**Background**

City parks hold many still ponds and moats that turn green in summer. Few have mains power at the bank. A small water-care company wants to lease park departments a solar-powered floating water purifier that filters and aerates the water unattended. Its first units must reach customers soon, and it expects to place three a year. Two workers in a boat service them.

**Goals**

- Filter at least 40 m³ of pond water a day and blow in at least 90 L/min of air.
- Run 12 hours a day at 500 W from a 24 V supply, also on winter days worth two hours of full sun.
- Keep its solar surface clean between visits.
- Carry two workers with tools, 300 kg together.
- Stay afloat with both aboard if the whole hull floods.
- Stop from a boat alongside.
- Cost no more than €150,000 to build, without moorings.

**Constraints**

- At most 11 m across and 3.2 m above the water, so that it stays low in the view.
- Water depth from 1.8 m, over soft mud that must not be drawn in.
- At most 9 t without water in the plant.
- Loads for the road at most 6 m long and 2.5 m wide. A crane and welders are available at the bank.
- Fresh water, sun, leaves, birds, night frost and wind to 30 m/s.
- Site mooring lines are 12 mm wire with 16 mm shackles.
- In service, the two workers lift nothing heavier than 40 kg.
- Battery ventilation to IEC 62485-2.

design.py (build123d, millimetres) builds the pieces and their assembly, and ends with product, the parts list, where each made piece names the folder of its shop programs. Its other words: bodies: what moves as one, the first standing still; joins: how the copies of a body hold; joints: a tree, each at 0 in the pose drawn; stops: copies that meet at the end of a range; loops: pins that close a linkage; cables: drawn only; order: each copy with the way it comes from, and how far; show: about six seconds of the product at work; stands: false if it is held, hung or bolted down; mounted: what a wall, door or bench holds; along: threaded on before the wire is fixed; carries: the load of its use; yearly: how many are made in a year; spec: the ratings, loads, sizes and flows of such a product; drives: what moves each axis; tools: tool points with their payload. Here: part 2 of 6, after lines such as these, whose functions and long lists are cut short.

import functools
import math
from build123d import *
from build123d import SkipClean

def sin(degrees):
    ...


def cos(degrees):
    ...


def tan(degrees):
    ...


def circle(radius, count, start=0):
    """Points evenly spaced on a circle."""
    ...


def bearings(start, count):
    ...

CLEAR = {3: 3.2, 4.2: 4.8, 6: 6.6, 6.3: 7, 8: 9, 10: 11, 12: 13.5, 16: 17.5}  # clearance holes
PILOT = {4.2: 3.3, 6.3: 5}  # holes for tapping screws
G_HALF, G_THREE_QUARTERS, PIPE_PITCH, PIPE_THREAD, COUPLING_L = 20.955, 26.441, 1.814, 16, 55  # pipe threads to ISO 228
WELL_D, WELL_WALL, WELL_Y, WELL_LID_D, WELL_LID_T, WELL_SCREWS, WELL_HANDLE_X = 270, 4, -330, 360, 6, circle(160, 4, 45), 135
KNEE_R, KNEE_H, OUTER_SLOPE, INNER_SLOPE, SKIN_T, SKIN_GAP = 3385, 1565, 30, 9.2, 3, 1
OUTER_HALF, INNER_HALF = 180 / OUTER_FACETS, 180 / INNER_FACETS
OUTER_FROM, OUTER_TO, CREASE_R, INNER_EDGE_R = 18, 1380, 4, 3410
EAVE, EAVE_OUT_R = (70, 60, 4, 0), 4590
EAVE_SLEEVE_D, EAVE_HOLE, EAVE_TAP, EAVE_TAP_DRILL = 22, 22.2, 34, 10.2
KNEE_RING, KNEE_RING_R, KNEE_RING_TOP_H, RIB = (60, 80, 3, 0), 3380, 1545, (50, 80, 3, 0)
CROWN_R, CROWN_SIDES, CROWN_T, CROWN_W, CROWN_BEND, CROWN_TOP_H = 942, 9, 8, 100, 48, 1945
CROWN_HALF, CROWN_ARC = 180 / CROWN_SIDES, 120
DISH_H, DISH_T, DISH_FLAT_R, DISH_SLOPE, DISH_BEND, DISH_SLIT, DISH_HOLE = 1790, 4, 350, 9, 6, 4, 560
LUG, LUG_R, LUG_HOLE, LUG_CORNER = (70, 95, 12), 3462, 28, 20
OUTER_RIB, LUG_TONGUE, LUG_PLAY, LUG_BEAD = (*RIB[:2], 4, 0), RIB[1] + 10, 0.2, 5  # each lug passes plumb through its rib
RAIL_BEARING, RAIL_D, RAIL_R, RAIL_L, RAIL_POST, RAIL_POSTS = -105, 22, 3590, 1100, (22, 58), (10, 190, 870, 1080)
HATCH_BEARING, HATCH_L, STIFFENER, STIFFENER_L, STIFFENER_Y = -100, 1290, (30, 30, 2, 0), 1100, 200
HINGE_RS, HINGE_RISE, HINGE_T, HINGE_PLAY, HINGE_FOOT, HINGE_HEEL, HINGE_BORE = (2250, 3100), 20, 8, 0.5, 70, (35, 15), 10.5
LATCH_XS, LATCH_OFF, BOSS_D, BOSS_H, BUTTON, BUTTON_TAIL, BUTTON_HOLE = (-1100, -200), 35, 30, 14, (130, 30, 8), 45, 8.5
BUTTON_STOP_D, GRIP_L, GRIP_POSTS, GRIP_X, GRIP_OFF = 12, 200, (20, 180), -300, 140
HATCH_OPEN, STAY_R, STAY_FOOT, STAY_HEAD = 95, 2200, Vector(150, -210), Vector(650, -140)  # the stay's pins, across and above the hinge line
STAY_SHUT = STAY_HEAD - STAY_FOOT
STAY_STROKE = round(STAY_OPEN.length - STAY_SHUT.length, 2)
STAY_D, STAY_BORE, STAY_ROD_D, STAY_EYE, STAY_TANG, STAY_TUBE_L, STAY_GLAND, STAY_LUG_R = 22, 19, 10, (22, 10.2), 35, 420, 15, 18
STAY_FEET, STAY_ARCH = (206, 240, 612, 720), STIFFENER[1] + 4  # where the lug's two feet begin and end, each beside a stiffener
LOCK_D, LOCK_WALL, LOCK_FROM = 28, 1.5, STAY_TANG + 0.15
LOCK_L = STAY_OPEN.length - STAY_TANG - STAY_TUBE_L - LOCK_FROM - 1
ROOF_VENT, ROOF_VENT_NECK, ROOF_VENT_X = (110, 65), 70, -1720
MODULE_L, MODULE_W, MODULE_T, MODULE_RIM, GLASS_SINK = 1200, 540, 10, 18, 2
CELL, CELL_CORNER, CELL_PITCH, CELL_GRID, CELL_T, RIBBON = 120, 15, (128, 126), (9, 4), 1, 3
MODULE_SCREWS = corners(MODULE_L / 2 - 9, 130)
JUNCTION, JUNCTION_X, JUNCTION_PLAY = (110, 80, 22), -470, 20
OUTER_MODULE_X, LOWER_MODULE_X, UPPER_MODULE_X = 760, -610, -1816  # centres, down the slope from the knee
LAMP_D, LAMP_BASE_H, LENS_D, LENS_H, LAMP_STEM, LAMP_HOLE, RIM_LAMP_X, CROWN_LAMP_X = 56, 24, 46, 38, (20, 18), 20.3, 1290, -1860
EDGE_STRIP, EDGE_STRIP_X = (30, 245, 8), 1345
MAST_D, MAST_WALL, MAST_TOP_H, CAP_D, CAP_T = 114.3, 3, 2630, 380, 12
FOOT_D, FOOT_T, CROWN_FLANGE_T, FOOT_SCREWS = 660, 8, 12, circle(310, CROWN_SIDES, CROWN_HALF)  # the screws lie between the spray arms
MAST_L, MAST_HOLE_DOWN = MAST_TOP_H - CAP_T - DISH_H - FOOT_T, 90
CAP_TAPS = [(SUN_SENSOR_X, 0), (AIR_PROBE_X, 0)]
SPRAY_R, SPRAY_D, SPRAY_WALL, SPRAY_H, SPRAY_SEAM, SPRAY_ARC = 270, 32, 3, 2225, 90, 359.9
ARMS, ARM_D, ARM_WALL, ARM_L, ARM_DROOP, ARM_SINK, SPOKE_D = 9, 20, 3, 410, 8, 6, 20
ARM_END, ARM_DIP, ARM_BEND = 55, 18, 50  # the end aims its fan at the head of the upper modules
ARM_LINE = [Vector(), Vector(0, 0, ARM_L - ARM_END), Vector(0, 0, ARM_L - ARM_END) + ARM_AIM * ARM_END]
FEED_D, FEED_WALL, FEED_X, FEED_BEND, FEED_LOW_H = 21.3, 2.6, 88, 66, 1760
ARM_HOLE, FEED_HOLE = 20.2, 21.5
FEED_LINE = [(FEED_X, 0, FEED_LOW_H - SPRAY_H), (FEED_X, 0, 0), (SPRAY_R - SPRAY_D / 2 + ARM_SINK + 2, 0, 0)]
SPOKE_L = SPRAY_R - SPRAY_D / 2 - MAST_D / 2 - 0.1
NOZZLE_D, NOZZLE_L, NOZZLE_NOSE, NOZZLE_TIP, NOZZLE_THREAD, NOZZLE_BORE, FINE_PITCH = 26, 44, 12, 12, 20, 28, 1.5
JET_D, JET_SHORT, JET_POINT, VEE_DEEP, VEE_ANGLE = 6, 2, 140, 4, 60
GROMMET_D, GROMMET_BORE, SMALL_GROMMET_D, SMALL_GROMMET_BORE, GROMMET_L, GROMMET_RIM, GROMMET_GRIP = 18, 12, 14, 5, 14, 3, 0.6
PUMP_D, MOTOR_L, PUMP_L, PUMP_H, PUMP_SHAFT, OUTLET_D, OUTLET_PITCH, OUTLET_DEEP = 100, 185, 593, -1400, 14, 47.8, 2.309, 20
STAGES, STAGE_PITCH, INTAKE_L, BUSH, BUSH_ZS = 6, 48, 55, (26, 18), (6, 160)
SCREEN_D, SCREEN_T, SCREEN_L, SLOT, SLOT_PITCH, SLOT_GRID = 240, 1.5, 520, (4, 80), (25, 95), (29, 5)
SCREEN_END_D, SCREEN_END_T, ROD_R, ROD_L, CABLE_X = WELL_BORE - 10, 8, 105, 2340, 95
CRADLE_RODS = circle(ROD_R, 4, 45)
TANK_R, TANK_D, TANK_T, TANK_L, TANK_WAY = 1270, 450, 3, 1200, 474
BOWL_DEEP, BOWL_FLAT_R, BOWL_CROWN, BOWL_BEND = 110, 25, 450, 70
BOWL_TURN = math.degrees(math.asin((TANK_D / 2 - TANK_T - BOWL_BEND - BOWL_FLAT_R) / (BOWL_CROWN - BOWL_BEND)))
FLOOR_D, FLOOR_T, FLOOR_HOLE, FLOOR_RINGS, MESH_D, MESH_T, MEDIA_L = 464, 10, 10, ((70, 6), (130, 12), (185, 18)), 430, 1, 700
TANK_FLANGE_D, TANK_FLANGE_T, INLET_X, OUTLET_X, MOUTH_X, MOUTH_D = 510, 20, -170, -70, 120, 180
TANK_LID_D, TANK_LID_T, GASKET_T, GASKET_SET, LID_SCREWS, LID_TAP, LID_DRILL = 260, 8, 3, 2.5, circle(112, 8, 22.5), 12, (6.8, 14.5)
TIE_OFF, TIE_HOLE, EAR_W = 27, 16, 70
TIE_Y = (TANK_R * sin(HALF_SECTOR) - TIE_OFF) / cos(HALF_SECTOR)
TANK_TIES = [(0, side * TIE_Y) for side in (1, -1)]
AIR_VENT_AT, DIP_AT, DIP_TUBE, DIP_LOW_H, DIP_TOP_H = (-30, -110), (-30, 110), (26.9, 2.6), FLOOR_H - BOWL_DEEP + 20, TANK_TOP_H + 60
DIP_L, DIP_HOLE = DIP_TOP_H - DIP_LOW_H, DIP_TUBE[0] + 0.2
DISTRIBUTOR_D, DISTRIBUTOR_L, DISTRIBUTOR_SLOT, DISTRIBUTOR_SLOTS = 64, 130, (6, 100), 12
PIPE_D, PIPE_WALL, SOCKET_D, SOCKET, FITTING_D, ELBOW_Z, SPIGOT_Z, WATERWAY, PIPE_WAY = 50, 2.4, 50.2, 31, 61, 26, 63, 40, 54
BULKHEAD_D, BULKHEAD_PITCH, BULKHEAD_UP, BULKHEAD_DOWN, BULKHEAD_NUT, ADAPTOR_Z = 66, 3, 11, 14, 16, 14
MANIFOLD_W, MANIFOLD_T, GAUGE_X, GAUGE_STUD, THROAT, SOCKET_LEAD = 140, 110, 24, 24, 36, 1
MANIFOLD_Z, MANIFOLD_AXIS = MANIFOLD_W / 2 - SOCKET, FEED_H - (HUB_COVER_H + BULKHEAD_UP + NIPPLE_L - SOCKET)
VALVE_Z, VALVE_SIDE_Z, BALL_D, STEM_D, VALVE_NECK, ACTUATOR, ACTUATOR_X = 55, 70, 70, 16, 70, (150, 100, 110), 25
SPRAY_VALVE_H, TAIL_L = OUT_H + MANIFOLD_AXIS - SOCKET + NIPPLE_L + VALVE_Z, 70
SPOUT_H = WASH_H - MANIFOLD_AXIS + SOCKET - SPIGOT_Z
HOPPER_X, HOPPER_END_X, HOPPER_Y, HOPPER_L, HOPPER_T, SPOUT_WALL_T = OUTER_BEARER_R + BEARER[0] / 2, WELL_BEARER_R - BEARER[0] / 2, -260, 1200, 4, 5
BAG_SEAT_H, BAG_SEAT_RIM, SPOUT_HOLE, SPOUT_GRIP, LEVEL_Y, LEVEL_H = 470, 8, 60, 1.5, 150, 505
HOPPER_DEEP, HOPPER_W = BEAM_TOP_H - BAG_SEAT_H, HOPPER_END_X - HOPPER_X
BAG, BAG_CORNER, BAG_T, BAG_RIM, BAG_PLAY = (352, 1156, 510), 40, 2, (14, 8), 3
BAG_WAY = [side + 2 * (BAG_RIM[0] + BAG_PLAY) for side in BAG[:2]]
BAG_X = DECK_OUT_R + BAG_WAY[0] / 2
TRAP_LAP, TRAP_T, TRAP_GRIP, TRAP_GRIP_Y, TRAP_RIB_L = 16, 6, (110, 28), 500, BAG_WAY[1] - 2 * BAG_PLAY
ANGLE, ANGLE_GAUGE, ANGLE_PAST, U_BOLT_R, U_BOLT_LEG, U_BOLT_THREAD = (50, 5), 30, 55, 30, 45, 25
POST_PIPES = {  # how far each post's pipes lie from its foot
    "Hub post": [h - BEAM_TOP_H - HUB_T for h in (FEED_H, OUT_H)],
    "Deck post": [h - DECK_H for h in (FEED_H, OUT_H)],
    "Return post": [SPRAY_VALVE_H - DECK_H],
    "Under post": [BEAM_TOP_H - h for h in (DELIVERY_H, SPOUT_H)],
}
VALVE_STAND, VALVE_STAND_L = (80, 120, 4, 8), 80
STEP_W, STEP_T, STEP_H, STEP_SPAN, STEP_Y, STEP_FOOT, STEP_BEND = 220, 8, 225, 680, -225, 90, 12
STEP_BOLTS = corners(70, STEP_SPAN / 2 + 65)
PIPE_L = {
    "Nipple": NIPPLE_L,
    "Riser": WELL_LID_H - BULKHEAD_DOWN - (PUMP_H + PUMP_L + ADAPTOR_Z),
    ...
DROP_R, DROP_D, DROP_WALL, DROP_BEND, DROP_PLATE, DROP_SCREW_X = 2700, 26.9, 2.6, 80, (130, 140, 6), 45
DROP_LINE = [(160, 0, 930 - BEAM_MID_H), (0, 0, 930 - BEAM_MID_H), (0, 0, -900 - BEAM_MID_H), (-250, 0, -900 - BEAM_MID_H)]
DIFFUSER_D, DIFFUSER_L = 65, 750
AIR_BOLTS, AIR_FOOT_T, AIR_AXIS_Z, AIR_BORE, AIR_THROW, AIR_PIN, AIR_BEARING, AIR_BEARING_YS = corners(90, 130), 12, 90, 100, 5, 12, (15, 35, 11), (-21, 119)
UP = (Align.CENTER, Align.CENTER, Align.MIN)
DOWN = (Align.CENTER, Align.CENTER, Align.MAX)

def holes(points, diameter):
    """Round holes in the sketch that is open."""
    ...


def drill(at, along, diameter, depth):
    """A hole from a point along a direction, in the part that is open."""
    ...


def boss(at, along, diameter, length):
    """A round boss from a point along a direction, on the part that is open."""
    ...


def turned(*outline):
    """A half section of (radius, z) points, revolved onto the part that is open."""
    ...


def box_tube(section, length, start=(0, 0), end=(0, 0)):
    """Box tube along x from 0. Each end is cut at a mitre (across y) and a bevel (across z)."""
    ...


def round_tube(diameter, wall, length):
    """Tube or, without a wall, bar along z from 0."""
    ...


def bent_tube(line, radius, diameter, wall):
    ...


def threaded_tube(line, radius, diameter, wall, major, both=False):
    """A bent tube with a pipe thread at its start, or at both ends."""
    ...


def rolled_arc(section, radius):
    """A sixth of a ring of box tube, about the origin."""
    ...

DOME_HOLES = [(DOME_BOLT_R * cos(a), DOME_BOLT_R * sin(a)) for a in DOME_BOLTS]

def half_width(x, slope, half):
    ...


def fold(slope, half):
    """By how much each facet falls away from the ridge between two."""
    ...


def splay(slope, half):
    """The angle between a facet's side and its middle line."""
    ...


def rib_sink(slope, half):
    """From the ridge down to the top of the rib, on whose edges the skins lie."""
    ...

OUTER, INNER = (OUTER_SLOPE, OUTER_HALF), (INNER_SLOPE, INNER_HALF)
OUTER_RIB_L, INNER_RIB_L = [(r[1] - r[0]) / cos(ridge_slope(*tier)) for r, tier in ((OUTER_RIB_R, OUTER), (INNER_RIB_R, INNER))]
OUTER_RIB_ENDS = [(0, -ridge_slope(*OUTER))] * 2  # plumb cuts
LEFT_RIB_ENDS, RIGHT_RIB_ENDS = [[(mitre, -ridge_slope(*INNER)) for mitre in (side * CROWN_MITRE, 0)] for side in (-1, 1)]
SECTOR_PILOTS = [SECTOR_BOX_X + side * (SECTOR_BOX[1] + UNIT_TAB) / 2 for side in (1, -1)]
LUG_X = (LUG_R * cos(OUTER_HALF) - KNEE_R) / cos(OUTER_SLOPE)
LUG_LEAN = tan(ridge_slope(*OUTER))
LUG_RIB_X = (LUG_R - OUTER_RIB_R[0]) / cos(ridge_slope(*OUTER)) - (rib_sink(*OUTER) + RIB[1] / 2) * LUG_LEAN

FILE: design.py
LUG_SLOT = (LUG[0] + OUTER_RIB[2] * LUG_LEAN + LUG[2] + LUG_PLAY, LUG[2] + LUG_PLAY)
LUG_SLOT_XS = [LUG_RIB_X + down * LUG_LEAN for down in (OUTER_RIB[2] / 2, RIB[1] - OUTER_RIB[2] / 2)]  # in the upper wall and the lower
CREASE = Plane((0, half_width(0, *OUTER), 0), z_dir=(-sin(OUTER_HALF) * cos(OUTER_SLOPE), cos(OUTER_HALF), -sin(OUTER_HALF) * sin(OUTER_SLOPE)))
TRIMMER_ENDS = [(side * splay(*INNER), side * splay(90 - INNER_SLOPE, INNER_HALF)) for side in (-1, 1)]
TRIMMER_L = 2 * (half_width(-HATCH_L, *INNER) - (SKIN_T + RIB[1] / 2) * tan(TRIMMER_ENDS[1][1]) - RIB[0] / 2 / cos(INNER_HALF))


def make_eave_ring():
    with BuildPart() as arc:
        add(rolled_arc(EAVE, EAVE_OUT_R - EAVE[0] / 2))
        with Locations(*DOME_HOLES):
            Cylinder(EAVE_HOLE / 2, 2 * EAVE[1], mode=Mode.SUBTRACT)
    return arc.part


def make_eave_sleeve():
    """Tapped from below, so that the dome is bolted down and freed from outside."""
    with BuildPart() as sleeve:
        Cylinder(EAVE_SLEEVE_D / 2, EAVE[1], align=UP)
        drill((0, 0, 0), (0, 0, 1), EAVE_TAP_DRILL, EAVE[1])
        drill((0, 0, 0), (0, 0, 1), 12, EAVE_TAP)
    return sleeve.part


def make_knee_ring():
    return rolled_arc(KNEE_RING, KNEE_RING_R)


def make_crown_ring():
    """A third of the crown's nine-sided rim, from the middle of one side."""
    with BuildPart() as ring:
        with BuildSketch():
            for out, mode in ((CROWN_T, Mode.ADD), (0, Mode.SUBTRACT)):
                with BuildSketch(mode=mode) as outline:
                    RegularPolygon(CROWN_R + out, CROWN_SIDES, major_radius=False, rotation=CROWN_HALF)
                    fillet(outline.vertices(), CROWN_BEND - CROWN_T / 2 + out)
        extrude(amount=CROWN_W)
        split(bisect_by=Plane.XZ, keep=Keep.BOTTOM)
        split(bisect_by=Plane.XZ.rotated((0, 0, CROWN_ARC)), keep=Keep.TOP)
    return ring.part


def make_outer_rib():
    with BuildPart() as rib:
        add(box_tube(OUTER_RIB, OUTER_RIB_L, *OUTER_RIB_ENDS))
        for x, side in zip(LUG_SLOT_XS, (1, -1)):
            with BuildSketch():
                with Locations((x, 0)):
                    SlotOverall(*LUG_SLOT)
            extrude(amount=side * RIB[1], mode=Mode.SUBTRACT)
    return rib.part


def make_right_inner_rib():
    return box_tube(RIB, INNER_RIB_L, *RIGHT_RIB_ENDS)


def make_left_inner_rib():
    with BuildPart() as rib:
        add(box_tube(RIB, INNER_RIB_L, *LEFT_RIB_ENDS))
        for x in SECTOR_PILOTS:
            drill((x, 0, -RIB[1] / 2), (0, 0, 1), PILOT[4.2], 2 * RIB[2])
    return rib.part


def make_hatch_trimmer():
    return box_tube(RIB, TRIMMER_L, *TRIMMER_ENDS)


def module_holes(x):
    """Pilot holes and a window for the junction box, in the skin sketch that is open."""
    holes([(x + u, v) for u, v in MODULE_SCREWS], PILOT[6.3])
    with Locations((x + JUNCTION_X, 0)):
        RectangleRounded(JUNCTION[0] + JUNCTION_PLAY, JUNCTION[1] + JUNCTION_PLAY, 12, mode=Mode.SUBTRACT)


def outer_facet(past):
    """One facet of an outer skin, reaching so far past the crease on its +y side."""
    with BuildSketch() as facet:
        ends = [(x, half_width(x, *OUTER)) for x in (OUTER_FROM, OUTER_TO)]
        Polygon(*[(x, SKIN_GAP - y) for x, y in ends], *[(x, y + past) for x, y in reversed(ends)], align=None)
        module_holes(OUTER_MODULE_X)
        with Locations(Pos(LUG_X, -half_width(LUG_X, *OUTER)) * Rot(0, 0, -splay(*OUTER))):
            Rectangle(LUG[0] + 2 * LUG_BEAD, LUG[2] + 2 * LUG_BEAD, mode=Mode.SUBTRACT)
        holes([(RIM_LAMP_X, half_width(RIM_LAMP_X, *OUTER))], LAMP_HOLE)
    return facet.sketch


def make_outer_skin():
    """Two facets, with a shallow crease between them."""
    with BuildPart() as skin:
        extrude(outer_facet(20), -SKIN_T)
        split(bisect_by=CREASE, keep=Keep.BOTTOM)
        mirror(about=CREASE)
    return skin.part


def inner_facet(clock):
    """A whole facet of the inner tier. Its lower edge laps over the outer tier; a corner of the crown lies clock degrees off its middle."""
    axis = -KNEE_R / cos(INNER_SLOPE)
    with BuildSketch() as facet:
        ends = [(x, half_width(x, *INNER) - SKIN_GAP) for x in (axis + CROWN_R / 2, 100)]
        Polygon(*[(x, -y) for x, y in ends], *reversed(ends), align=None)
        with Locations((axis, 0)):
            Circle(INNER_EDGE_R / cos(INNER_SLOPE), mode=Mode.INTERSECT)
        Polygon(*[(axis + x / cos(INNER_SLOPE), y) for x, y in circle(CROWN_R / cos(CROWN_HALF), CROWN_SIDES, clock)], align=None, mode=Mode.SUBTRACT)
    return facet.sketch


def inner_skin(modules, clock=0, lamp=False, above=None, below=None):
    with BuildPart() as skin:
        with BuildSketch():
            add(inner_facet(clock))
            for x in modules:
                module_holes(x)
            if lamp:
                holes([(CROWN_LAMP_X, 0)], LAMP_HOLE)
            if above:
                split(bisect_by=Plane.YZ.offset(above), keep=Keep.BOTTOM)
            if below:
                split(bisect_by=Plane.YZ.offset(below), keep=Keep.TOP)
        extrude(amount=-SKIN_T)
    return skin.part


def make_pair_skin():
    return inner_skin([LOWER_MODULE_X, UPPER_MODULE_X], CROWN_HALF)


def make_single_skin():
    return inner_skin([LOWER_MODULE_X])


def make_lamp_skin():
    return inner_skin([LOWER_MODULE_X], lamp=True)


def make_hatch_head_skin():
    with BuildPart() as skin:
        add(inner_skin([], lamp=True, above=-HATCH_L - 2))
        with Locations((ROOF_VENT_X, 0)):
            Hole(ROOF_VENT_NECK / 2 + 0.5, SKIN_T)
    return skin.part


def make_roof_vent():
    """A mushroom cap on a neck with four windows."""
    neck, rim, top = ROOF_VENT_NECK / 2, ROOF_VENT[0] / 2, ROOF_VENT[1]
    with BuildPart() as vent:
        turned((0, 15), (rim, 15), (rim, top), (0, top))
        fillet(vent.edges().sort_by(Axis.Z)[-1], 28)
        drill((0, 0, 15), (0, 0, 1), 2 * rim - 6, 25)
        turned((neck - 3, -12), (neck, -12), (neck, 0), (rim - 5, 0), (rim - 5, 4), (neck, 4), (neck, 40), (neck - 3, 40))
        with Locations(Pos(0, 0, 31), Pos(0, 0, 31) * Rot(0, 0, 90)):
            Box(2 * neck + 2, neck, 16, mode=Mode.SUBTRACT)
    return vent.part


def make_edge_strip():
    """Lies over a ridge, between the lower corners of two modules."""
    half, high = EDGE_STRIP[1] / 2, EDGE_STRIP[2]
    fall = half * tan(fold(*OUTER))
    with BuildPart() as strip:
        with BuildSketch(Plane.YZ):
            Polygon((-half, -fall), (0, 0), (half, -fall), (half, high - fall), (0, high), (-half, high - fall), align=None)
        extrude(amount=EDGE_STRIP[0] / 2, both=True)
    return strip.part


def make_hatch():
    return inner_skin([LOWER_MODULE_X], below=-HATCH_L + 2)


def make_hatch_handle():
    return round_tube(RAIL_D, 0, GRIP_L)


def stay_plate(pin, *outline):
    """One cheek of a fork for the stay, with a round end at its pin. The hinge line is at the origin."""
    with BuildPart() as cheek:
        with BuildSketch():
            Polygon(*outline, align=None)
            with Locations(pin):
                Circle(STAY_LUG_R)
            holes([pin], HINGE_BORE)
        extrude(amount=HINGE_T)
    return cheek.part


def make_stay_bracket():
    """On the side and the underside of the rib under the hinges."""
    top, side, (x, y, _) = -HINGE_RISE - rib_sink(*INNER), RIB[0] / 2, STAY_FOOT
    root = [(2 * side, top - 15), (side, top - 15), (side, top - RIB[1]), (-side, top - RIB[1]), (-side, top - RIB[1] - 15)]
    return stay_plate(STAY_FOOT, *root, (x / 2, y - STAY_LUG_R), (x, y - STAY_LUG_R), (x, y + STAY_LUG_R), (x - STAY_TANG, y + STAY_TANG))


def make_stay_lug():
    """Under the hatch, from one stiffener to beyond the other, so that the skin takes no moment."""
    under, (x, y, _) = -HINGE_RISE - SKIN_T / cos(fold(*INNER)), STAY_HEAD
    a, b, c, d = [Vector(u, under - u * tan(fold(*INNER))) for u in STAY_FEET]
    arch = Vector(0, STAY_ARCH)
    return stay_plate(STAY_HEAD, d, c, c - arch, b - arch, b, a, a - 1.6 * arch, (x - STAY_TANG, y + STAY_LUG_R), (x - STAY_LUG_R, y), (x + STAY_LUG_R, y))


def stay_eye():
    with BuildPart() as eye:
        Cylinder(STAY_EYE[0] / 2, HINGE_T)
        Box(STAY_TANG, 12, HINGE_T, align=(Align.MIN, Align.CENTER, Align.CENTER))
        Hole(STAY_EYE[1] / 2)
    return eye.part


def make_stay_tube():
    with BuildPart() as tube:
        add(stay_eye())
        boss((STAY_TANG, 0, 0), (1, 0, 0), STAY_D, STAY_TUBE_L)
        drill((STAY_TANG + STAY_GLAND, 0, 0), (1, 0, 0), STAY_BORE, STAY_TUBE_L - 2 * STAY_GLAND)
        drill((STAY_TANG + STAY_TUBE_L, 0, 0), (-1, 0, 0), STAY_ROD_D, STAY_GLAND)
    return tube.part


def make_stay_rod():
    """Its piston meets the tube's gland when the hatch is open."""
    piston = STAY_SHUT.length + STAY_STROKE - STAY_TANG - STAY_TUBE_L + STAY_GLAND
    with BuildPart() as rod:
        add(stay_eye())
        boss((STAY_TANG, 0, 0), (1, 0, 0), STAY_ROD_D - 0.1, piston - STAY_TANG)
        boss((piston, 0, 0), (1, 0, 0), STAY_BORE - 0.1, 12)
    return rod.part


def make_stay_lock():
    """The strut's locking tube. Once the cylinder has run out of it, its own spring tips it against the rod, where it props the cylinder until it is pressed back."""
    with BuildPart() as lock:
        boss((LOCK_FROM, 0, 0), (1, 0, 0), LOCK_D, LOCK_L)
        drill((LOCK_FROM, 0, 0), (1, 0, 0), STAY_ROD_D + 0.2, LOCK_L)
        drill((LOCK_FROM + 5, 0, 0), (1, 0, 0), LOCK_D - 2 * LOCK_WALL, LOCK_L)
    return lock.part


def make_hatch_stiffener():
    return box_tube(STIFFENER, STIFFENER_L)


PETAL_ROOT = 2 * DISH_FLAT_R * tan(CROWN_HALF) - DISH_SLIT
PETAL_L = (CROWN_R - 0.05 - DISH_FLAT_R - (DISH_BEND + DISH_T) * sin(DISH_SLOPE)) / cos(DISH_SLOPE)


def dish_floor():
    with BuildSketch() as floor:
        RegularPolygon(DISH_FLAT_R, CROWN_SIDES, major_radius=False, rotation=CROWN_HALF)
        holes([(0, 0)], DISH_HOLE)
        holes(FOOT_SCREWS, CLEAR[8])
    return floor.sketch


def dish_petal():
    tip = CROWN_R * tan(CROWN_HALF) - DISH_SLIT / 4
    with BuildSketch() as petal:
        Polygon((0, -PETAL_ROOT / 2), (PETAL_L, -tip), (PETAL_L, tip), (0, PETAL_ROOT / 2), align=None)
        fillet(petal.vertices().group_by(Axis.X)[-1], 10)
    return petal.sketch


def make_crown_dish():
    """The sunken crown: a floor with nine petals folded up. It drains through the slits."""
    fold_line = Axis((DISH_FLAT_R, 0, DISH_BEND), (0, -1, 0))
    with BuildPart() as petal:
        with BuildSketch(Plane.YZ.offset(DISH_FLAT_R)):
            Rectangle(PETAL_ROOT, DISH_T, align=(Align.CENTER, Align.MAX))
        revolve(axis=fold_line, revolution_arc=DISH_SLOPE)
        extrude(Pos(DISH_FLAT_R, 0, DISH_BEND) * Rot(0, -DISH_SLOPE, 0) * Pos(0, 0, -DISH_BEND) * dish_petal(), -DISH_T)
    with BuildPart() as dish:
        extrude(dish_floor(), -DISH_T)
        with PolarLocations(0, CROWN_SIDES):
            add(petal.part)
    return dish.part


def make_crown_flange():
    """Under the crown's floor, tapped for the mast's foot"""
    with BuildPart() as flange:
        with BuildSketch():
            Circle(FOOT_D / 2 + 10)
            holes([(0, 0)], DISH_HOLE)
            holes(FOOT_SCREWS, 8)
        extrude(amount=CROWN_FLANGE_T)
    return flange.part


def make_lifting_lug():
    """For lifting the dome alone, on four or six legs at 60 degrees or steeper. Its tongue is welded to the rib's upper and lower walls."""
    with BuildPart() as lug:
        with BuildSketch() as outline:
            Rectangle(*LUG[:2], align=(Align.CENTER, Align.MIN))
            fillet(outline.vertices().group_by(Axis.Y)[-1], LUG_CORNER)
            Polygon(*[(side * LUG[0] / 2 + down * LUG_LEAN, -down) for side, down in ((1, 0), (-1, 0), (-1, LUG_TONGUE), (1, LUG_TONGUE))], align=None)
            holes([(0, LUG[1] - LUG[0] / 2)], LUG_HOLE)
        extrude(amount=LUG[2])
    return lug.part


def make_hand_rail():
    return round_tube(RAIL_D, 0, RAIL_L)


def make_rail_post():
    return round_tube(RAIL_POST[0], 0, RAIL_POST[1])


def make_hinge_lug():
    """One on the hatch between two on the dome, turned over. The pin is at the origin. Its heel meets the other skin when the hatch is open, and spares the strut the wind's pull."""
    foot = [(u, -HINGE_RISE - u * tan(fold(*INNER))) for u in (2, HINGE_FOOT)]
    heel = [Vector(-u, -HINGE_RISE - u * tan(fold(*INNER))).rotate(Axis.Z, -HATCH_OPEN) for u in HINGE_HEEL]
    with BuildPart() as lug:
        with BuildSketch():
            Polygon(*foot, (HINGE_FOOT, -10), heel[0] + Vector(HINGE_T, 0), *heel, (-5, -14), align=None)
            Circle(16)
            holes([(0, 0)], HINGE_BORE)
        extrude(amount=HINGE_T)
    return lug.part


def make_latch_boss():
    """Carries a turn button, or lies under a button's nose on the hatch."""
    with BuildPart() as latch:
        Cylinder(BOSS_D / 2, BOSS_H, align=UP)
        chamfer(latch.edges().sort_by(Axis.Z)[-1], 1)
        Hole(4)
    return latch.part


def make_button_stop():
    """A button's tail meets it when shut, and its nose when open."""
    return round_tube(BUTTON_STOP_D, 0, BOSS_H + BUTTON[2])


def make_turn_button():
    with BuildPart() as button:
        with BuildSketch():
            with Locations((BUTTON[0] / 2 - BUTTON_TAIL, 0)):
                SlotOverall(*BUTTON[:2])
            holes([(0, 0)], BUTTON_HOLE)
        extrude(amount=BUTTON[2])
    return button.part


def make_module_frame():
    """Edge frame, white backing and junction box of a bought module; its front glass is left off"""
    with BuildPart() as frame:
        Box(MODULE_L, MODULE_W, MODULE_T, align=UP)
        with Locations((0, 0, MODULE_T)):
            Box(MODULE_L - 2 * MODULE_RIM, MODULE_W - 2 * MODULE_RIM, GLASS_SINK, align=DOWN, mode=Mode.SUBTRACT)
        with Locations((JUNCTION_X, 0)):
            Box(*JUNCTION, align=DOWN)
        with Locations(*MODULE_SCREWS):
            Hole(CLEAR[6.3] / 2)
    return frame.part


def make_module_cells():
    """Thirty-six cells on their ribbons."""
    with BuildSketch() as cell:
        Rectangle(CELL, CELL)
        chamfer(cell.vertices(), CELL_CORNER)
    length, width = [pitch * (count - 1) for pitch, count in zip(CELL_PITCH, CELL_GRID)]
    with BuildPart() as cells:
        with BuildSketch():
            with GridLocations(*CELL_PITCH, *CELL_GRID):
                add(cell.sketch)
            with GridLocations(0, CELL_PITCH[1], 1, CELL_GRID[1]):
                Rectangle(length, RIBBON)
            with Locations((-length / 2, 0)):
                Rectangle(RIBBON, width)
        extrude(amount=CELL_T)
    return cells.part


def make_lamp_base():
    with BuildPart() as base:
        turned((0, -LAMP_STEM[1]), (LAMP_STEM[0] / 2, -LAMP_STEM[1]), (LAMP_STEM[0] / 2, 0), (LAMP_D / 2, 0), (LAMP_D / 2 - 2, LAMP_BASE_H), (0, LAMP_BASE_H))
    return base.part


def make_lamp_lens():
    with BuildPart() as lens:
        Cylinder(LENS_D / 2, LENS_H, align=UP)
        fillet(lens.edges().sort_by(Axis.Z)[-1], LENS_D / 3)
    return lens.part


# ---------------------------------------------------------------- mast; its +x is the product's

ARM_WAYS = [Vector(cos(a) * cos(ARM_DROOP), sin(a) * cos(ARM_DROOP), -sin(ARM_DROOP)) for a in bearings(-90, ARMS)]
ARM_ROOTS = [Vector(*xy, 0) for xy in circle(SPRAY_R, ARMS, -90)]


def make_mast():
    with BuildPart() as mast:
        add(round_tube(MAST_D, MAST_WALL, MAST_L))
        drill((-MAST_D, 0, MAST_L - MAST_HOLE_DOWN), (1, 0, 0), SMALL_GROMMET_D, 2 * MAST_D)
    return mast.part


def make_mast_foot():
    with BuildPart() as foot:
        with BuildSketch():
            Circle(FOOT_D / 2)
            holes(FOOT_SCREWS, CLEAR[8])
            holes([(0, 0)], MAST_D - 30)
            holes([(0, FEED_X)], FEED_HOLE)
        extrude(amount=FOOT_T)
    return foot.part


def make_mast_cap():
    with BuildPart() as cap:
        with BuildSketch():
            Circle(CAP_D / 2)
            holes(CAP_TAPS, 12)
        extrude(amount=CAP_T)
    return cap.part


def make_spray_ring():
    """One hoop of tube, a sector to each arm. The weld that fills its root gap is left off"""
    sector = SPRAY_ARC / ARMS
    with BuildPart() as ring, SkipClean():
        for k in range(ARMS):
            with BuildSketch(Plane.XZ.rotated((0, 0, SPRAY_SEAM + k * sector))):
                with Locations(Pos(SPRAY_R, 0) * Rot(0, 0, -90)):
                    Circle(SPRAY_D / 2)
                    Circle(SPRAY_D / 2 - SPRAY_WALL, mode=Mode.SUBTRACT)
            revolve(axis=Axis.Z, revolution_arc=sector)
        for root, way in zip(ARM_ROOTS, ARM_WAYS):
            drill(root, way, ARM_HOLE, SPRAY_D)
        drill((SPRAY_R, 0, 0), (-1, 0, 0), FEED_HOLE, SPRAY_D)
    return ring.part


def make_spray_arm():
    return bent_tube(ARM_LINE, ARM_BEND, ARM_D, ARM_WALL)


def make_spray_feed():
    return threaded_tube(FEED_LINE, FEED_BEND, FEED_D, FEED_WALL, G_HALF)


def make_ring_spoke():
    return round_tube(SPOKE_D, 0, SPOKE_L)


def make_nozzle():
    """Screws onto an arm, M20 x 1.5, and is set in thread sealant with its groove level. The groove opens a blind bore by 10 mm2, for a flat fan of about 90 degrees."""
    point, mouth = NOZZLE_L - JET_SHORT, VEE_DEEP * tan(VEE_ANGLE / 2)
    with BuildPart() as nozzle:
        turned((ARM_D / 2, 0), (NOZZLE_D / 2, 0), (NOZZLE_D / 2, NOZZLE_L - NOZZLE_NOSE), (NOZZLE_TIP / 2, NOZZLE_L), (0, NOZZLE_L), (0, point),
               (JET_D / 2, point - JET_D / 2 / tan(JET_POINT / 2)), (JET_D / 2, NOZZLE_BORE),
               ((ARM_D - FINE_PITCH) / 2, NOZZLE_BORE), ((ARM_D - FINE_PITCH) / 2, NOZZLE_THREAD + 3), (ARM_D / 2, NOZZLE_THREAD + 3))
        with BuildSketch(Plane.XZ):
            Polygon((0, NOZZLE_L - VEE_DEEP), (mouth, NOZZLE_L), (-mouth, NOZZLE_L), align=None)
        extrude(amount=NOZZLE_D / 2, both=True, mode=Mode.SUBTRACT)
    return nozzle.part

def make_sun_sensor():
    with BuildPart() as sensor:
        turned((0, -CAP_T - 6), (6, -CAP_T - 6), (6, 0), (62, 0), (62, 30), (40, 55), (0, 55))
        with Locations((0, 0, 60)):
            Sphere(34)
    return sensor.part


def probe(diameter, length, stud=12):
    """A sensor with an M12 stud and a hexagon."""
    with BuildPart() as body:
        Cylinder(6, stud, align=DOWN)
        with BuildSketch():
            RegularPolygon(diameter / 2, 6, major_radius=False)
        extrude(amount=8)
        Cylinder(diameter / 2 - 1, length, align=UP)
    return body.part


PROBE = {"Air probe": (32, 30), "Dry-run probe": (22, 60), "Pressure gauge": (24, 55), "Leak switch": (24, 25), "Level switch": (19, 14)}


def make_air_probe():
    return probe(*PROBE["Air probe"])


def make_dry_run_probe():
    return probe(*PROBE["Dry-run probe"])


def make_leak_switch():  # on the hub cover, under the manifolds
    return probe(*PROBE["Leak switch"])


def make_pressure_gauge():
    return probe(*PROBE["Pressure gauge"], GAUGE_STUD)


# ---------------------------------------------------------------- pump and cradle

STAGE_ZS = [MOTOR_L + INTAKE_L + STAGE_PITCH * k for k in range(STAGES + 1)]
PUMP_LEAD = (PUMP_D / 2, 0, MOTOR_L - 20)


def make_pump_casing():
    """Intake cage, six stage bowls under their tie straps, and a head with two rope eyes."""
    outside, inside, top = PUMP_D / 2 - 3, PUMP_D / 2 - 6, STAGE_ZS[-1]
    with BuildPart() as casing:
        turned((inside, MOTOR_L), (outside, MOTOR_L), (outside, top + 15), (30, top + 35), (30, PUMP_L), (OUTLET_D / 2, PUMP_L), (OUTLET_D / 2, PUMP_L - OUTLET_DEEP - 4),
               (WATERWAY / 2, PUMP_L - OUTLET_DEEP - 4), (WATERWAY / 2, top + 30), (inside, top + 10))
        for z in STAGE_ZS[:-1]:
            turned((WATERWAY / 2, z), (outside + 1, z), (outside + 1, z + 3), (WATERWAY / 2, z + 3))
        with Locations((0, 0, MOTOR_L + INTAKE_L / 2)):
            with PolarLocations(outside, 8):
                Box(20, 26, INTAKE_L - 18, mode=Mode.SUBTRACT)
        with Locations((0, 0, STAGE_ZS[0] + 15)):
            with PolarLocations(outside, 4, 45):
                Box(4, 18, top - STAGE_ZS[0] - 15, align=UP)
        for side in (1, -1):
            with Locations((side * 37, 0, top + 14)):
                Box(20, 5, PUMP_L - top - 22, align=UP)
            drill((side * 39, -5, PUMP_L - 18), (0, 1, 0), 8, 10)
    return casing.part


def make_pump_motor_can():
    outside, seat = PUMP_D / 2, BUSH[0] / 2
    with BuildPart() as can:
        turned((0, 0), (outside, 0), (outside, MOTOR_L), (PUMP_SHAFT / 2 + 0.1, MOTOR_L), (PUMP_SHAFT / 2 + 0.1, BUSH_ZS[1] + BUSH[1]), (seat, BUSH_ZS[1] + BUSH[1]), (seat, BUSH_ZS[1]),
               (outside - 3, BUSH_ZS[1]), (outside - 3, BUSH_ZS[0] + BUSH[1]), (seat, BUSH_ZS[0] + BUSH[1]), (seat, BUSH_ZS[0]), (0, BUSH_ZS[0]))
    return can.part


def make_pump_stator():
    with BuildPart() as stator:
        turned((23, 45), (PUMP_D / 2 - 3, 45), (PUMP_D / 2 - 3, 140), (23, 140))
        for low, high in ((30, 45), (140, 155)):
            turned((26, low), (42, low), (42, high), (26, high))
    return stator.part


def make_pump_bush():
    """Water-lubricated sleeve and thrust bearing."""
    return round_tube(BUSH[0], (BUSH[0] - PUMP_SHAFT - 0.06) / 2, BUSH[1])


def make_pump_rotor():
    """Shaft, thrust collars, magnet and six impellers."""
    with BuildPart() as rotor:
        boss((0, 0, BUSH_ZS[0] + 2), (0, 0, 1), PUMP_SHAFT, STAGE_ZS[-1] - 20)
        boss((0, 0, BUSH_ZS[0] + BUSH[1] + 0.05), (0, 0, 1), BUSH[0] - 2, BUSH_ZS[1] - BUSH_ZS[0] - BUSH[1] - 0.1)
        boss((0, 0, 45), (0, 0, 1), 44, 95)
        for z in STAGE_ZS[:-1]:
            boss((0, 0, z + 17), (0, 0, 1), 74, 3)
            with Locations((0, 0, z + 5)):
                with PolarLocations(24, 6):
                    Box(24, 2, 12, rotation=(0, 0, 25), align=UP)
    return rotor.part


def make_well_lid():
    """With its two plugs pulled, and the step and the cross pipe off, the cradle lifts out through the hatch by this lid's handles."""
    with BuildPart() as lid:
        with BuildSketch():
            Circle(WELL_LID_D / 2)
            holes([(0, 0)], BULKHEAD_D + 1)
            holes(WELL_SCREWS + CRADLE_RODS, CLEAR[10])
            holes([(CABLE_X, 0)], GROMMET_D)
            holes([(-CABLE_X, 0)], SMALL_GROMMET_D)
        extrude(amount=WELL_LID_T)
    return lid.part


def make_screen_roof():
    """Steadies the pump's head, passes its cable and carries the dry-run probe."""
    with BuildPart() as roof:
        with BuildSketch():
            Circle(SCREEN_END_D / 2)
            holes([(0, 0)], PUMP_D + 3)
            holes(CRADLE_RODS, CLEAR[10])
            holes([(CABLE_X, 0)], GROMMET_D)
            holes([(-CABLE_X, 0)], 12)
        extrude(amount=SCREEN_END_T)
    return roof.part


def make_screen_floor():
    with BuildPart() as floor:
        with BuildSketch():
            Circle(SCREEN_END_D / 2)
            holes(CRADLE_RODS, CLEAR[10])
        extrude(amount=SCREEN_END_T)
    return floor.part


def make_intake_screen():
    step = math.degrees(SLOT_PITCH[0] / ((SCREEN_D - SCREEN_T) / 2))
    with BuildPart() as screen:
        add(round_tube(SCREEN_D, SCREEN_T, SCREEN_L))
        with Locations(*[Rot(0, 0, (i - (SLOT_GRID[0] - 1) / 2) * step) * Pos(SCREEN_D / 2, 0, SCREEN_L / 2 + (j - (SLOT_GRID[1] - 1) / 2) * SLOT_PITCH[1])
                         for i in range(SLOT_GRID[0]) for j in range(SLOT_GRID[1])]):
            Box(10, *SLOT, mode=Mode.SUBTRACT)
    return screen.part


# ---------------------------------------------------------------- filters and pipework


def make_filter_shell():
    return round_tube(TANK_D, TANK_T, TANK_L)


def make_filter_bowl():
    """A dished head, in which the filtrate gathers."""
    with BuildPart() as bowl:
        with BuildSketch(Plane.XZ):
            with BuildLine():
                flat = Line((0, 0), (BOWL_FLAT_R, 0))
                crown = JernArc(flat @ 1, flat % 1, BOWL_CROWN, BOWL_TURN)
                knuckle = JernArc(crown @ 1, crown % 1, BOWL_BEND, 90 - BOWL_TURN)
                Line(knuckle @ 1, (TANK_D / 2 - TANK_T, BOWL_DEEP))
                offset(amount=TANK_T, side=Side.RIGHT)
            make_face()
        revolve(axis=Axis.Z)
    return bowl.part


def make_filter_floor():
    """Lies between shell and bowl, and stands out from both for their fillet welds."""
    with BuildPart() as floor:
        with BuildSketch():
            Circle(FLOOR_D / 2)
            for radius, count in FLOOR_RINGS:
                holes(circle(radius, count), FLOOR_HOLE)
            holes([(OUTLET_X, 0)], PIPE_WAY)
            holes([DIP_AT], DIP_HOLE + 2)
        extrude(amount=FLOOR_T)
    return floor.part


def make_floor_mesh():
    """Keeps the sand above the floor. Its weave is left off"""
    with BuildPart() as mesh:
        with BuildSketch():
            Circle(MESH_D / 2)
            holes([(OUTLET_X, 0)], PIPE_D + 0.4)
            holes([DIP_AT], DIP_HOLE + 0.2)
        extrude(amount=MESH_T)
    return mesh.part


def make_filter_flange():
    """The filter's fixed head, tied to two beams by its ears. It carries both pipes, so that the lid beside them is free."""
    with BuildPart() as head:
        with BuildSketch():
            Circle(TANK_FLANGE_D / 2)
            SlotCenterToCenter(2 * TIE_Y, EAR_W, rotation=90)
            holes(TANK_TIES, TIE_HOLE)
            holes([(INLET_X, 0), (OUTLET_X, 0)], BULKHEAD_D + 1)
            holes([(MOUTH_X, 0)], MOUTH_D)
            holes([DIP_AT], DIP_HOLE)
            holes([AIR_VENT_AT], G_HALF)
        extrude(amount=TANK_FLANGE_T)
        with Locations(*[(MOUTH_X + x, y, TANK_FLANGE_T) for x, y in LID_SCREWS]):
            CounterBoreHole(LID_DRILL[0] / 2, 4, LID_TAP, LID_DRILL[1])
            with Locations((0, 0, -LID_DRILL[1])):
                Cone(0, LID_DRILL[0] / 2, 0.3 * LID_DRILL[0], align=DOWN, mode=Mode.SUBTRACT)
    return head.part


def make_filter_gasket():
    with BuildPart() as gasket:
        with BuildSketch():
            Circle(TANK_LID_D / 2)
            holes([(0, 0)], MOUTH_D + 10)
            holes(LID_SCREWS, CLEAR[8])
        extrude(amount=GASKET_T)
    return gasket.part


def make_filter_lid():
    """Over the mouth by which the sand is poured in and sucked out."""
    with BuildPart() as lid:
        with BuildSketch():
            Circle(TANK_LID_D / 2)
            holes(LID_SCREWS, CLEAR[8])
        extrude(amount=TANK_LID_T)
    return lid.part


def make_zeolite_bag():
    """One charge of sand, emptied loose from its bags; drawn as one body"""
    with BuildPart() as bed:
        with BuildSketch():
            Circle(TANK_D / 2 - TANK_T - 0.1)
            holes([(OUTLET_X, 0)], SOCKET_D)
            holes([DIP_AT], DIP_HOLE)
        extrude(amount=MEDIA_L)
    return bed.part


def make_dip_tube():
    """The filter's drain. Its bowl lies under the pond's level, so it is pumped dry from the deck, by a hose on this G 3/4 thread."""
    with BuildPart() as tube:
        add(round_tube(*DIP_TUBE, DIP_L))
        add(round_tube(G_THREE_QUARTERS + 4, 2, PIPE_THREAD + 2), mode=Mode.SUBTRACT)
    return tube.part


def make_dip_cap():
    with BuildPart() as cap:
        with BuildSketch():
            RegularPolygon(16, 6, major_radius=False)
        extrude(amount=PIPE_THREAD + 4)
        drill((0, 0, 0), (0, 0, 1), G_THREE_QUARTERS, PIPE_THREAD)
    return cap.part


def make_air_vent():
    """Keeps a filter full of water. Its float and the check valve under its cap are left off"""
    with BuildPart() as vent:
        turned((0, -PIPE_THREAD), (G_HALF / 2, -PIPE_THREAD), (G_HALF / 2, 10), (24, 14), (24, 70), (7, 74), (7, 86), (0, 86))
        with BuildSketch():
            RegularPolygon(13.5, 6, major_radius=False)
        extrude(amount=10)
        drill((0, 0, 60), (0, 0, -1), 12, 60 + PIPE_THREAD)
    return vent.part


def make_inlet_distributor():
    """Shut at its foot: the feed leaves it sideways under water, and the wash water enters it above the swollen bed."""
    outside, low = DISTRIBUTOR_D / 2, -SOCKET - DISTRIBUTOR_L
    with BuildPart() as basket:
        turned((0, low), (outside, low), (outside, -SOCKET - 2), (PIPE_D / 2, -SOCKET - 2), (PIPE_D / 2, 0), (WATERWAY / 2, 0), (WATERWAY / 2, -SOCKET - 6),
               (outside - 3, -SOCKET - 6), (outside - 3, low + 4), (0, low + 4))
        with Locations((0, 0, low + DISTRIBUTOR_L / 2)):
            with PolarLocations(outside, DISTRIBUTOR_SLOTS):
                Box(10, *DISTRIBUTOR_SLOT, mode=Mode.SUBTRACT)
    return basket.part


def make_sludge_bag():
    """Strains the wash water and drains above the pond. The service boat sucks it empty through the hatch; then it lifts straight out."""
    with BuildPart() as bag:
        with BuildSketch():
            RectangleRounded(*BAG[:2], BAG_CORNER)
        extrude(amount=-BAG[2])
        with BuildSketch():
            RectangleRounded(*[side + 2 * BAG_RIM[0] for side in BAG[:2]], BAG_CORNER)
        extrude(amount=BAG_RIM[1])
        with BuildSketch(Plane.XY.offset(BAG_T - BAG[2])):
            RectangleRounded(*[side - 2 * BAG_T for side in BAG[:2]], BAG_CORNER - BAG_T)
        extrude(amount=BAG[2] + BAG_RIM[1], mode=Mode.SUBTRACT)
    return bag.part


def hopper_wall(width, thickness, openings=()):
    """Stands on the bag's seat. Openings are (along it, height, diameter)."""
    with BuildPart() as wall:
        with BuildSketch():
            Rectangle(width, HOPPER_DEEP, align=(Align.CENTER, Align.MIN))
            for x, y, diameter in openings:
                holes([(x, y)], diameter)
        extrude(amount=thickness)
    return wall.part


LEVEL_TAP = (LEVEL_Y - HOPPER_Y, LEVEL_H - BAG_SEAT_H)
HOPPER_END_W = HOPPER_W - SPOUT_WALL_T - HOPPER_T


def make_spout_wall():
    return hopper_wall(HOPPER_L + 2 * BAG_SEAT_RIM, SPOUT_WALL_T, [(-HOPPER_Y, SPOUT_H - BAG_SEAT_H, SPOUT_HOLE), (*LEVEL_TAP, 12)])


def make_hopper_side():
    return hopper_wall(HOPPER_L + 2 * BAG_SEAT_RIM, HOPPER_T)


def make_hopper_end():
    return hopper_wall(HOPPER_END_W, HOPPER_T)


def make_bag_seat():
    with BuildPart() as seat:
        with BuildSketch():
            with Locations((HOPPER_X + HOPPER_W / 2 - BAG_X, 0)):
                RectangleRounded(HOPPER_W + 2 * BAG_SEAT_RIM, HOPPER_L + 4 * BAG_SEAT_RIM, 6)
            RectangleRounded(*[side + 2 * BAG_PLAY for side in BAG[:2]], BAG_CORNER + BAG_PLAY, mode=Mode.SUBTRACT)
        extrude(amount=HOPPER_T)
    return seat.part


def make_hopper_lid():
    """Part of the floor. It lifts off by two hand slots."""
    with BuildPart() as lid:
        with BuildSketch():
            RectangleRounded(*[side + 2 * TRAP_LAP for side in BAG_WAY], 12)
            with Locations((0, -TRAP_GRIP_Y), (0, TRAP_GRIP_Y)):
                SlotOverall(*TRAP_GRIP, mode=Mode.SUBTRACT)
        extrude(amount=TRAP_T)
    return lid.part


def make_lid_rib():
    """Two of them stiffen the hopper's lid, and locate it in the opening."""
    return box_tube(STIFFENER, TRAP_RIB_L)


def make_spout_seal():
    """The wash main slides in it."""
    return grommet(SPOUT_HOLE, PIPE_D - SPOUT_GRIP, SPOUT_GRIP)


def make_level_switch():
    """Just above the bag's rim: when the bag is full or blinded, it ends the wash and the lamps flash."""
    return probe(*PROBE["Level switch"])


def post_length(name):
    return max(POST_PIPES[name]) + ANGLE_PAST


def post_holes(name):
    return [z + side * U_BOLT_R for z in POST_PIPES[name] for side in (-1, 1)]


def pipe_post(name):
    with BuildPart() as post:
        with BuildSketch():
            Rectangle(*ANGLE, align=Align.MIN)
            Rectangle(*ANGLE[::-1], align=Align.MIN)
        extrude(amount=post_length(name))
        for z in post_holes(name):
            drill((ANGLE_GAUGE, 0, z), (0, 1, 0), CLEAR[8], ANGLE[1])
    return post.part


def make_hub_post():
    return pipe_post("Hub post")


def make_deck_post():
    return pipe_post("Deck post")


def make_return_post():
    return pipe_post("Return post")


def make_under_post():
    """Hangs under the deck, and carries the delivery and wash mains."""
    return pipe_post("Under post")


def make_u_bolt():
    """Round a pipe along x. It is drawn only snug, so that the pipe can creep along."""
    middle = U_BOLT_R - 4 - PIPE_D / 2
    with BuildPart() as bolt:
        with BuildSketch(Plane.XY.offset(middle)):
            with Locations((0, -U_BOLT_R)):
                Circle(4)
        revolve(axis=Axis((0, 0, middle), (1, 0, 0)), revolution_arc=180)
        for side in (1, -1):
            boss((0, side * U_BOLT_R, middle), (0, 0, 1), 8, U_BOLT_LEG - middle)
    return bolt.part


def make_valve_stand():
    return box_tube(VALVE_STAND, VALVE_STAND_L)


def make_step():
    """Bridges the cross pipe, where one steps down from the hatch."""
    with BuildPart() as step:
        with BuildSketch(Plane.YZ):
            for inset, mode in ((0, Mode.ADD), (STEP_T, Mode.SUBTRACT)):
                side = [(STEP_SPAN / 2 + STEP_FOOT, -1), (STEP_SPAN / 2 + STEP_FOOT, STEP_T - inset), (STEP_SPAN / 2 - inset, STEP_T - inset), (STEP_SPAN / 2 - inset, STEP_H - inset)]
                with BuildSketch(mode=mode) as hat:
                    Polygon(*side, *[(-y, z) for y, z in reversed(side)], align=None)
                    for (y, z), radius in ((side[2], STEP_BEND + inset), (side[3], STEP_BEND + STEP_T - inset)):
                        fillet([v for v in hat.vertices() if math.dist((abs(v.X), v.Y), (y, z)) < 0.01], radius)
        extrude(amount=STEP_W / 2, both=True)
        with Locations(*STEP_BOLTS):
            Hole(CLEAR[10] / 2, 2 * STEP_T)
    return step.part


def pipe(name):
    return round_tube(PIPE_D, PIPE_WALL, PIPE_L[name])


def make_nipple():
    return pipe("Nipple")


def make_riser():
    return pipe("Riser")


def make_cross_pipe():
    return pipe("Cross pipe")


def make_cross_leg():
    return pipe("Cross leg")


def make_delivery_pipe():
    return pipe("Delivery pipe")


def make_expansion_leg():
    return pipe("Expansion leg")


def make_feed_pipe():
    return pipe("Feed pipe")


def make_down_pipe():
    """Cemented into the outlet's connector. It draws the filtrate from under the floor, and brings the wash water there."""
    return pipe("Down pipe")


def make_drain_pipe():
    return pipe("Drain pipe")


def make_wash_pipe():
    return pipe("Wash pipe")


def make_wash_main():
    return pipe("Wash main")


def make_stand_pipe():
    return pipe("Stand pipe")


def make_collector_pipe():
    return pipe("Collector pipe")


def make_return_pipe():
    return pipe("Return pipe")


def make_outfall_pipe():
    return pipe("Outfall pipe")


def make_manifold():
    """Four branches, a socket below and a tapped port for a pressure gauge or a plug."""
    with BuildPart() as block:
        with Locations((0, 0, -MANIFOLD_AXIS)):
            Box(MANIFOLD_W, MANIFOLD_W, MANIFOLD_T, align=UP)
        for mouth in [Vector(x, y) for x, y in circle(MANIFOLD_W / 2, 4)] + [Vector(0, 0, -MANIFOLD_AXIS)]:
            with Locations(Plane(mouth, z_dir=mouth)):
                CounterSinkHole(SOCKET_D / 2, SOCKET_D / 2 + SOCKET_LEAD, SOCKET, 90)
        for x, y in ((1, 0), (0, 1)):
            drill((x * MANIFOLD_W / 2, y * MANIFOLD_W / 2, 0), (-x, -y, 0), WATERWAY, MANIFOLD_W)
        drill((0, 0, -MANIFOLD_AXIS), (0, 0, 1), THROAT, MANIFOLD_AXIS)
        drill((GAUGE_X, 0, 0), (0, 0, 1), 12, MANIFOLD_T)
    return block.part


def elbow(street):
    """Takes a pipe from -x, or enters a socket there, and takes one from below."""
    line = [(-SPIGOT_Z if street else -ELBOW_Z - SOCKET, 0, 0), (0, 0, 0), (0, 0, -ELBOW_Z - SOCKET)]
    sockets = [Vector(0, 0, -1)] + [Vector(-1, 0, 0)] * (not street)
    with BuildPart() as fitting:
        add(bent_tube(line, ELBOW_Z + 2, PIPE_D, (PIPE_D - WATERWAY) / 2))
        for way in sockets:
            boss(way * (ELBOW_Z - 4), way, FITTING_D, SOCKET + 4)
        for way in sockets:
            drill(way * (ELBOW_Z - 4), way, WATERWAY + 5, 4)
            drill(way * ELBOW_Z, way, SOCKET_D, SOCKET)
    return fitting.part


def make_elbow():
    return elbow(False)


def make_street_elbow():
    return elbow(True)


def make_tee():
    """Its run lies along z, and its branch takes a pipe from -x."""
    sockets = [Vector(0, 0, 1), Vector(0, 0, -1), Vector(-1, 0, 0)]
    with BuildPart() as fitting:
        Cylinder(FITTING_D / 2 + 1, 2 * (ELBOW_Z + SOCKET))
        boss((0, 0, 0), sockets[2], FITTING_D, ELBOW_Z + SOCKET)
        for way, bore in zip(sockets, (WATERWAY + 2, WATERWAY + 2, WATERWAY)):
            drill((0, 0, 0), way, bore, ELBOW_Z)
            drill(way * ELBOW_Z, way, SOCKET_D, SOCKET)
    return fitting.part


def make_frost_valve():
    """At the delivery main's lowest point: it lets the water out before it freezes. Its wax element is left off"""
    with BuildPart() as valve:
        add(hexagon_nut(G_HALF, 30, PIPE_THREAD + 4))
        turned((0, PIPE_THREAD + 4), (15, PIPE_THREAD + 4), (15, 70), (8, 76), (8, 86), (0, 86))
    return valve.part


def make_bulkhead():
    """Tank connector with a union on top, where the pipework parts from it; its nut and loose end are drawn in one with it"""
    top, low = BULKHEAD_UP + SOCKET, -BULKHEAD_DOWN - SOCKET
    with BuildPart() as fitting:
        turned((SOCKET_D / 2, low), (BULKHEAD_D / 2, low), (BULKHEAD_D / 2, 0), (45, 0), (45, 8), (36, 8), (36, 11), (41, 11), (41, 34), (FITTING_D / 2, 34),
               (FITTING_D / 2, top), (SOCKET_D / 2, top), (SOCKET_D / 2, BULKHEAD_UP), (WATERWAY / 2, BULKHEAD_UP), (WATERWAY / 2, -BULKHEAD_DOWN), (SOCKET_D / 2, -BULKHEAD_DOWN))
    return fitting.part


def hexagon_nut(thread, flats, height):
    with BuildPart() as nut:
        with BuildSketch():
            RegularPolygon(flats / 2, 6, major_radius=False)
            holes([(0, 0)], thread)
        extrude(amount=height)
    return nut.part


def make_bulkhead_nut():
    return hexagon_nut(BULKHEAD_D, 80, BULKHEAD_NUT)


def make_pump_adaptor():
    with BuildPart() as adaptor:
        turned((WATERWAY / 2, -OUTLET_DEEP), (OUTLET_D / 2, -OUTLET_DEEP), (OUTLET_D / 2, 0), (FITTING_D / 2, 0), (FITTING_D / 2, ADAPTOR_Z + SOCKET),
               (SOCKET_D / 2, ADAPTOR_Z + SOCKET), (SOCKET_D / 2, ADAPTOR_Z), (WATERWAY / 2, ADAPTOR_Z))
    return adaptor.part


def make_pipe_collar():
    """Carries the outfall pipe on the deck."""
    with BuildPart() as collar:
        turned((SOCKET_D / 2, 0), (37, 0), (37, 8), (FITTING_D / 2, 8), (FITTING_D / 2, SOCKET), (SOCKET_D / 2, SOCKET))
    return collar.part


def hose_coupling(major):
    """Swivel nut, and the ferrule that is swaged onto the hose."""
    nut, deep = major / 2 + 5, PIPE_THREAD + 4
    with BuildPart() as coupling:
        turned((major / 2, 0), (nut, 0), (nut, deep + 4), (15, deep + 4), (15, COUPLING_L), (8, COUPLING_L), (8, deep), (major / 2, deep))
    return coupling.part


def make_small_coupling():
    return hose_coupling(G_HALF)


def make_large_coupling():
    return hose_coupling(G_THREE_QUARTERS)


def make_hose_tail():
    with BuildPart() as tail:
        turned((WATERWAY / 2, 0), (PIPE_D / 2, 0), (PIPE_D / 2, SOCKET + 6), (G_HALF / 2, SOCKET + 12), (G_HALF / 2, TAIL_L),
               (7, TAIL_L), (7, SOCKET + 8), (WATERWAY / 2, SOCKET))
    return tail.part


def make_valve_body():
    """True-union body: the run lies along x, the third port is at +y."""
    with BuildPart() as body:
        Box(BALL_D + 14, BALL_D + 14, BALL_D + 14)
        fillet(body.edges().filter_by(Axis.Z), 12)
        boss((0, 0, 0), (0, 0, 1), 50, VALVE_NECK)
        for way, deep in ((Vector(1, 0, 0), VALVE_Z), (Vector(-1, 0, 0), VALVE_Z), (Vector(0, 1, 0), VALVE_SIDE_Z)):
            boss(way * 30, way, FITTING_D, deep + SOCKET - 30)
            boss(way * (deep - 8), way, 80, 24)
            drill(way * deep, way, SOCKET_D, SOCKET)
            drill(way * 20, way, WATERWAY, deep)
        Sphere(BALL_D / 2 + 0.05, rotation=(0, 0, -90), mode=Mode.SUBTRACT)
        drill((0, 0, 0), (0, 0, 1), STEM_D + 0.1, VALVE_NECK)
    return body.part


def make_valve_ball():
    """T-ported: it joins the run as drawn, and +x to the third port after a quarter turn."""
    with BuildPart() as ball:
        Sphere(BALL_D / 2, rotation=(0, 0, 90))
        boss((0, 0, 0), (0, 0, 1), STEM_D, VALVE_NECK)
        with Locations((0, 0, VALVE_NECK)):
            Box(11, 11, 14, align=UP)
        drill((-BALL_D / 2, 0, 0), (1, 0, 0), WATERWAY - 2, BALL_D)
        drill((0, 0, 0), (0, -1, 0), WATERWAY - 4, BALL_D / 2)
    return ball.part


def make_actuator_case():
    """Housing with its motor and gear train, and the two limit switches."""
    with BuildPart() as case:
        with BuildSketch():
            with Locations((ACTUATOR_X, 0)):
                RectangleRounded(*ACTUATOR[:2], 16)
        extrude(amount=ACTUATOR[2])
        with BuildSketch(Plane.XY.offset(16)):
            with Locations((ACTUATOR_X, 0)):
                RectangleRounded(ACTUATOR[0] - 8, ACTUATOR[1] - 8, 12)
        extrude(amount=ACTUATOR[2] - 24, mode=Mode.SUBTRACT)
        with Locations((66, 0, 16)):
            Box(52, 60, 30, align=UP)
        boss((70, 0, 46), (0, 0, 1), 36, 50)
        with Locations(*[(x, y, ACTUATOR[2] - 8) for x, y in ((-32, 0), (0, -32))]):
            Box(14, 14, 26, align=DOWN)
        drill((0, 0, 0), (0, 0, 1), 24.1, ACTUATOR[2])
    return case.part


def make_actuator_shaft():
    """Output shaft with its wheel, switch cam and hand override."""
    with BuildPart() as shaft:
        boss((0, 0, 0), (0, 0, 1), 24, ACTUATOR[2] + 1)
        boss((0, 0, 16.05), (0, 0, 1), 78, 12)
        boss((0, 0, ACTUATOR[2] - 30), (0, 0, 1), 48, 8)
        with Locations((0, 0, ACTUATOR[2] + 1)):
            Box(80, 26, 14, align=UP)
        Box(11, 11, 14, align=UP, mode=Mode.SUBTRACT)
    return shaft.part


# ---------------------------------------------------------------- aeration


def make_air_drop():
    return threaded_tube(DROP_LINE, DROP_BEND, DROP_D, DROP_WALL, G_THREE_QUARTERS, both=True)


def make_drop_plate():
    with BuildPart() as plate:
        with BuildSketch():
            RectangleRounded(*DROP_PLATE[:2], 10)
            holes([(-DROP_SCREW_X, 0), (DROP_SCREW_X, 0)], CLEAR[8])
        extrude(amount=DROP_PLATE[2])
    return plate.part


def make_diffuser():
    with BuildPart() as diffuser:
        turned((G_THREE_QUARTERS / 2, 0), (20, 0), (20, 25), (DIFFUSER_D / 2, 35), (DIFFUSER_D / 2, DIFFUSER_L), (0, DIFFUSER_L), (0, DIFFUSER_L - 10),
               (DIFFUSER_D / 2 - 5, DIFFUSER_L - 10), (DIFFUSER_D / 2 - 5, 45), (10, 40), (10, PIPE_THREAD + 4), (G_THREE_QUARTERS / 2, PIPE_THREAD + 4))
    return diffuser.part


AIR_LEAD = (-55, 100, AIR_AXIS_Z)
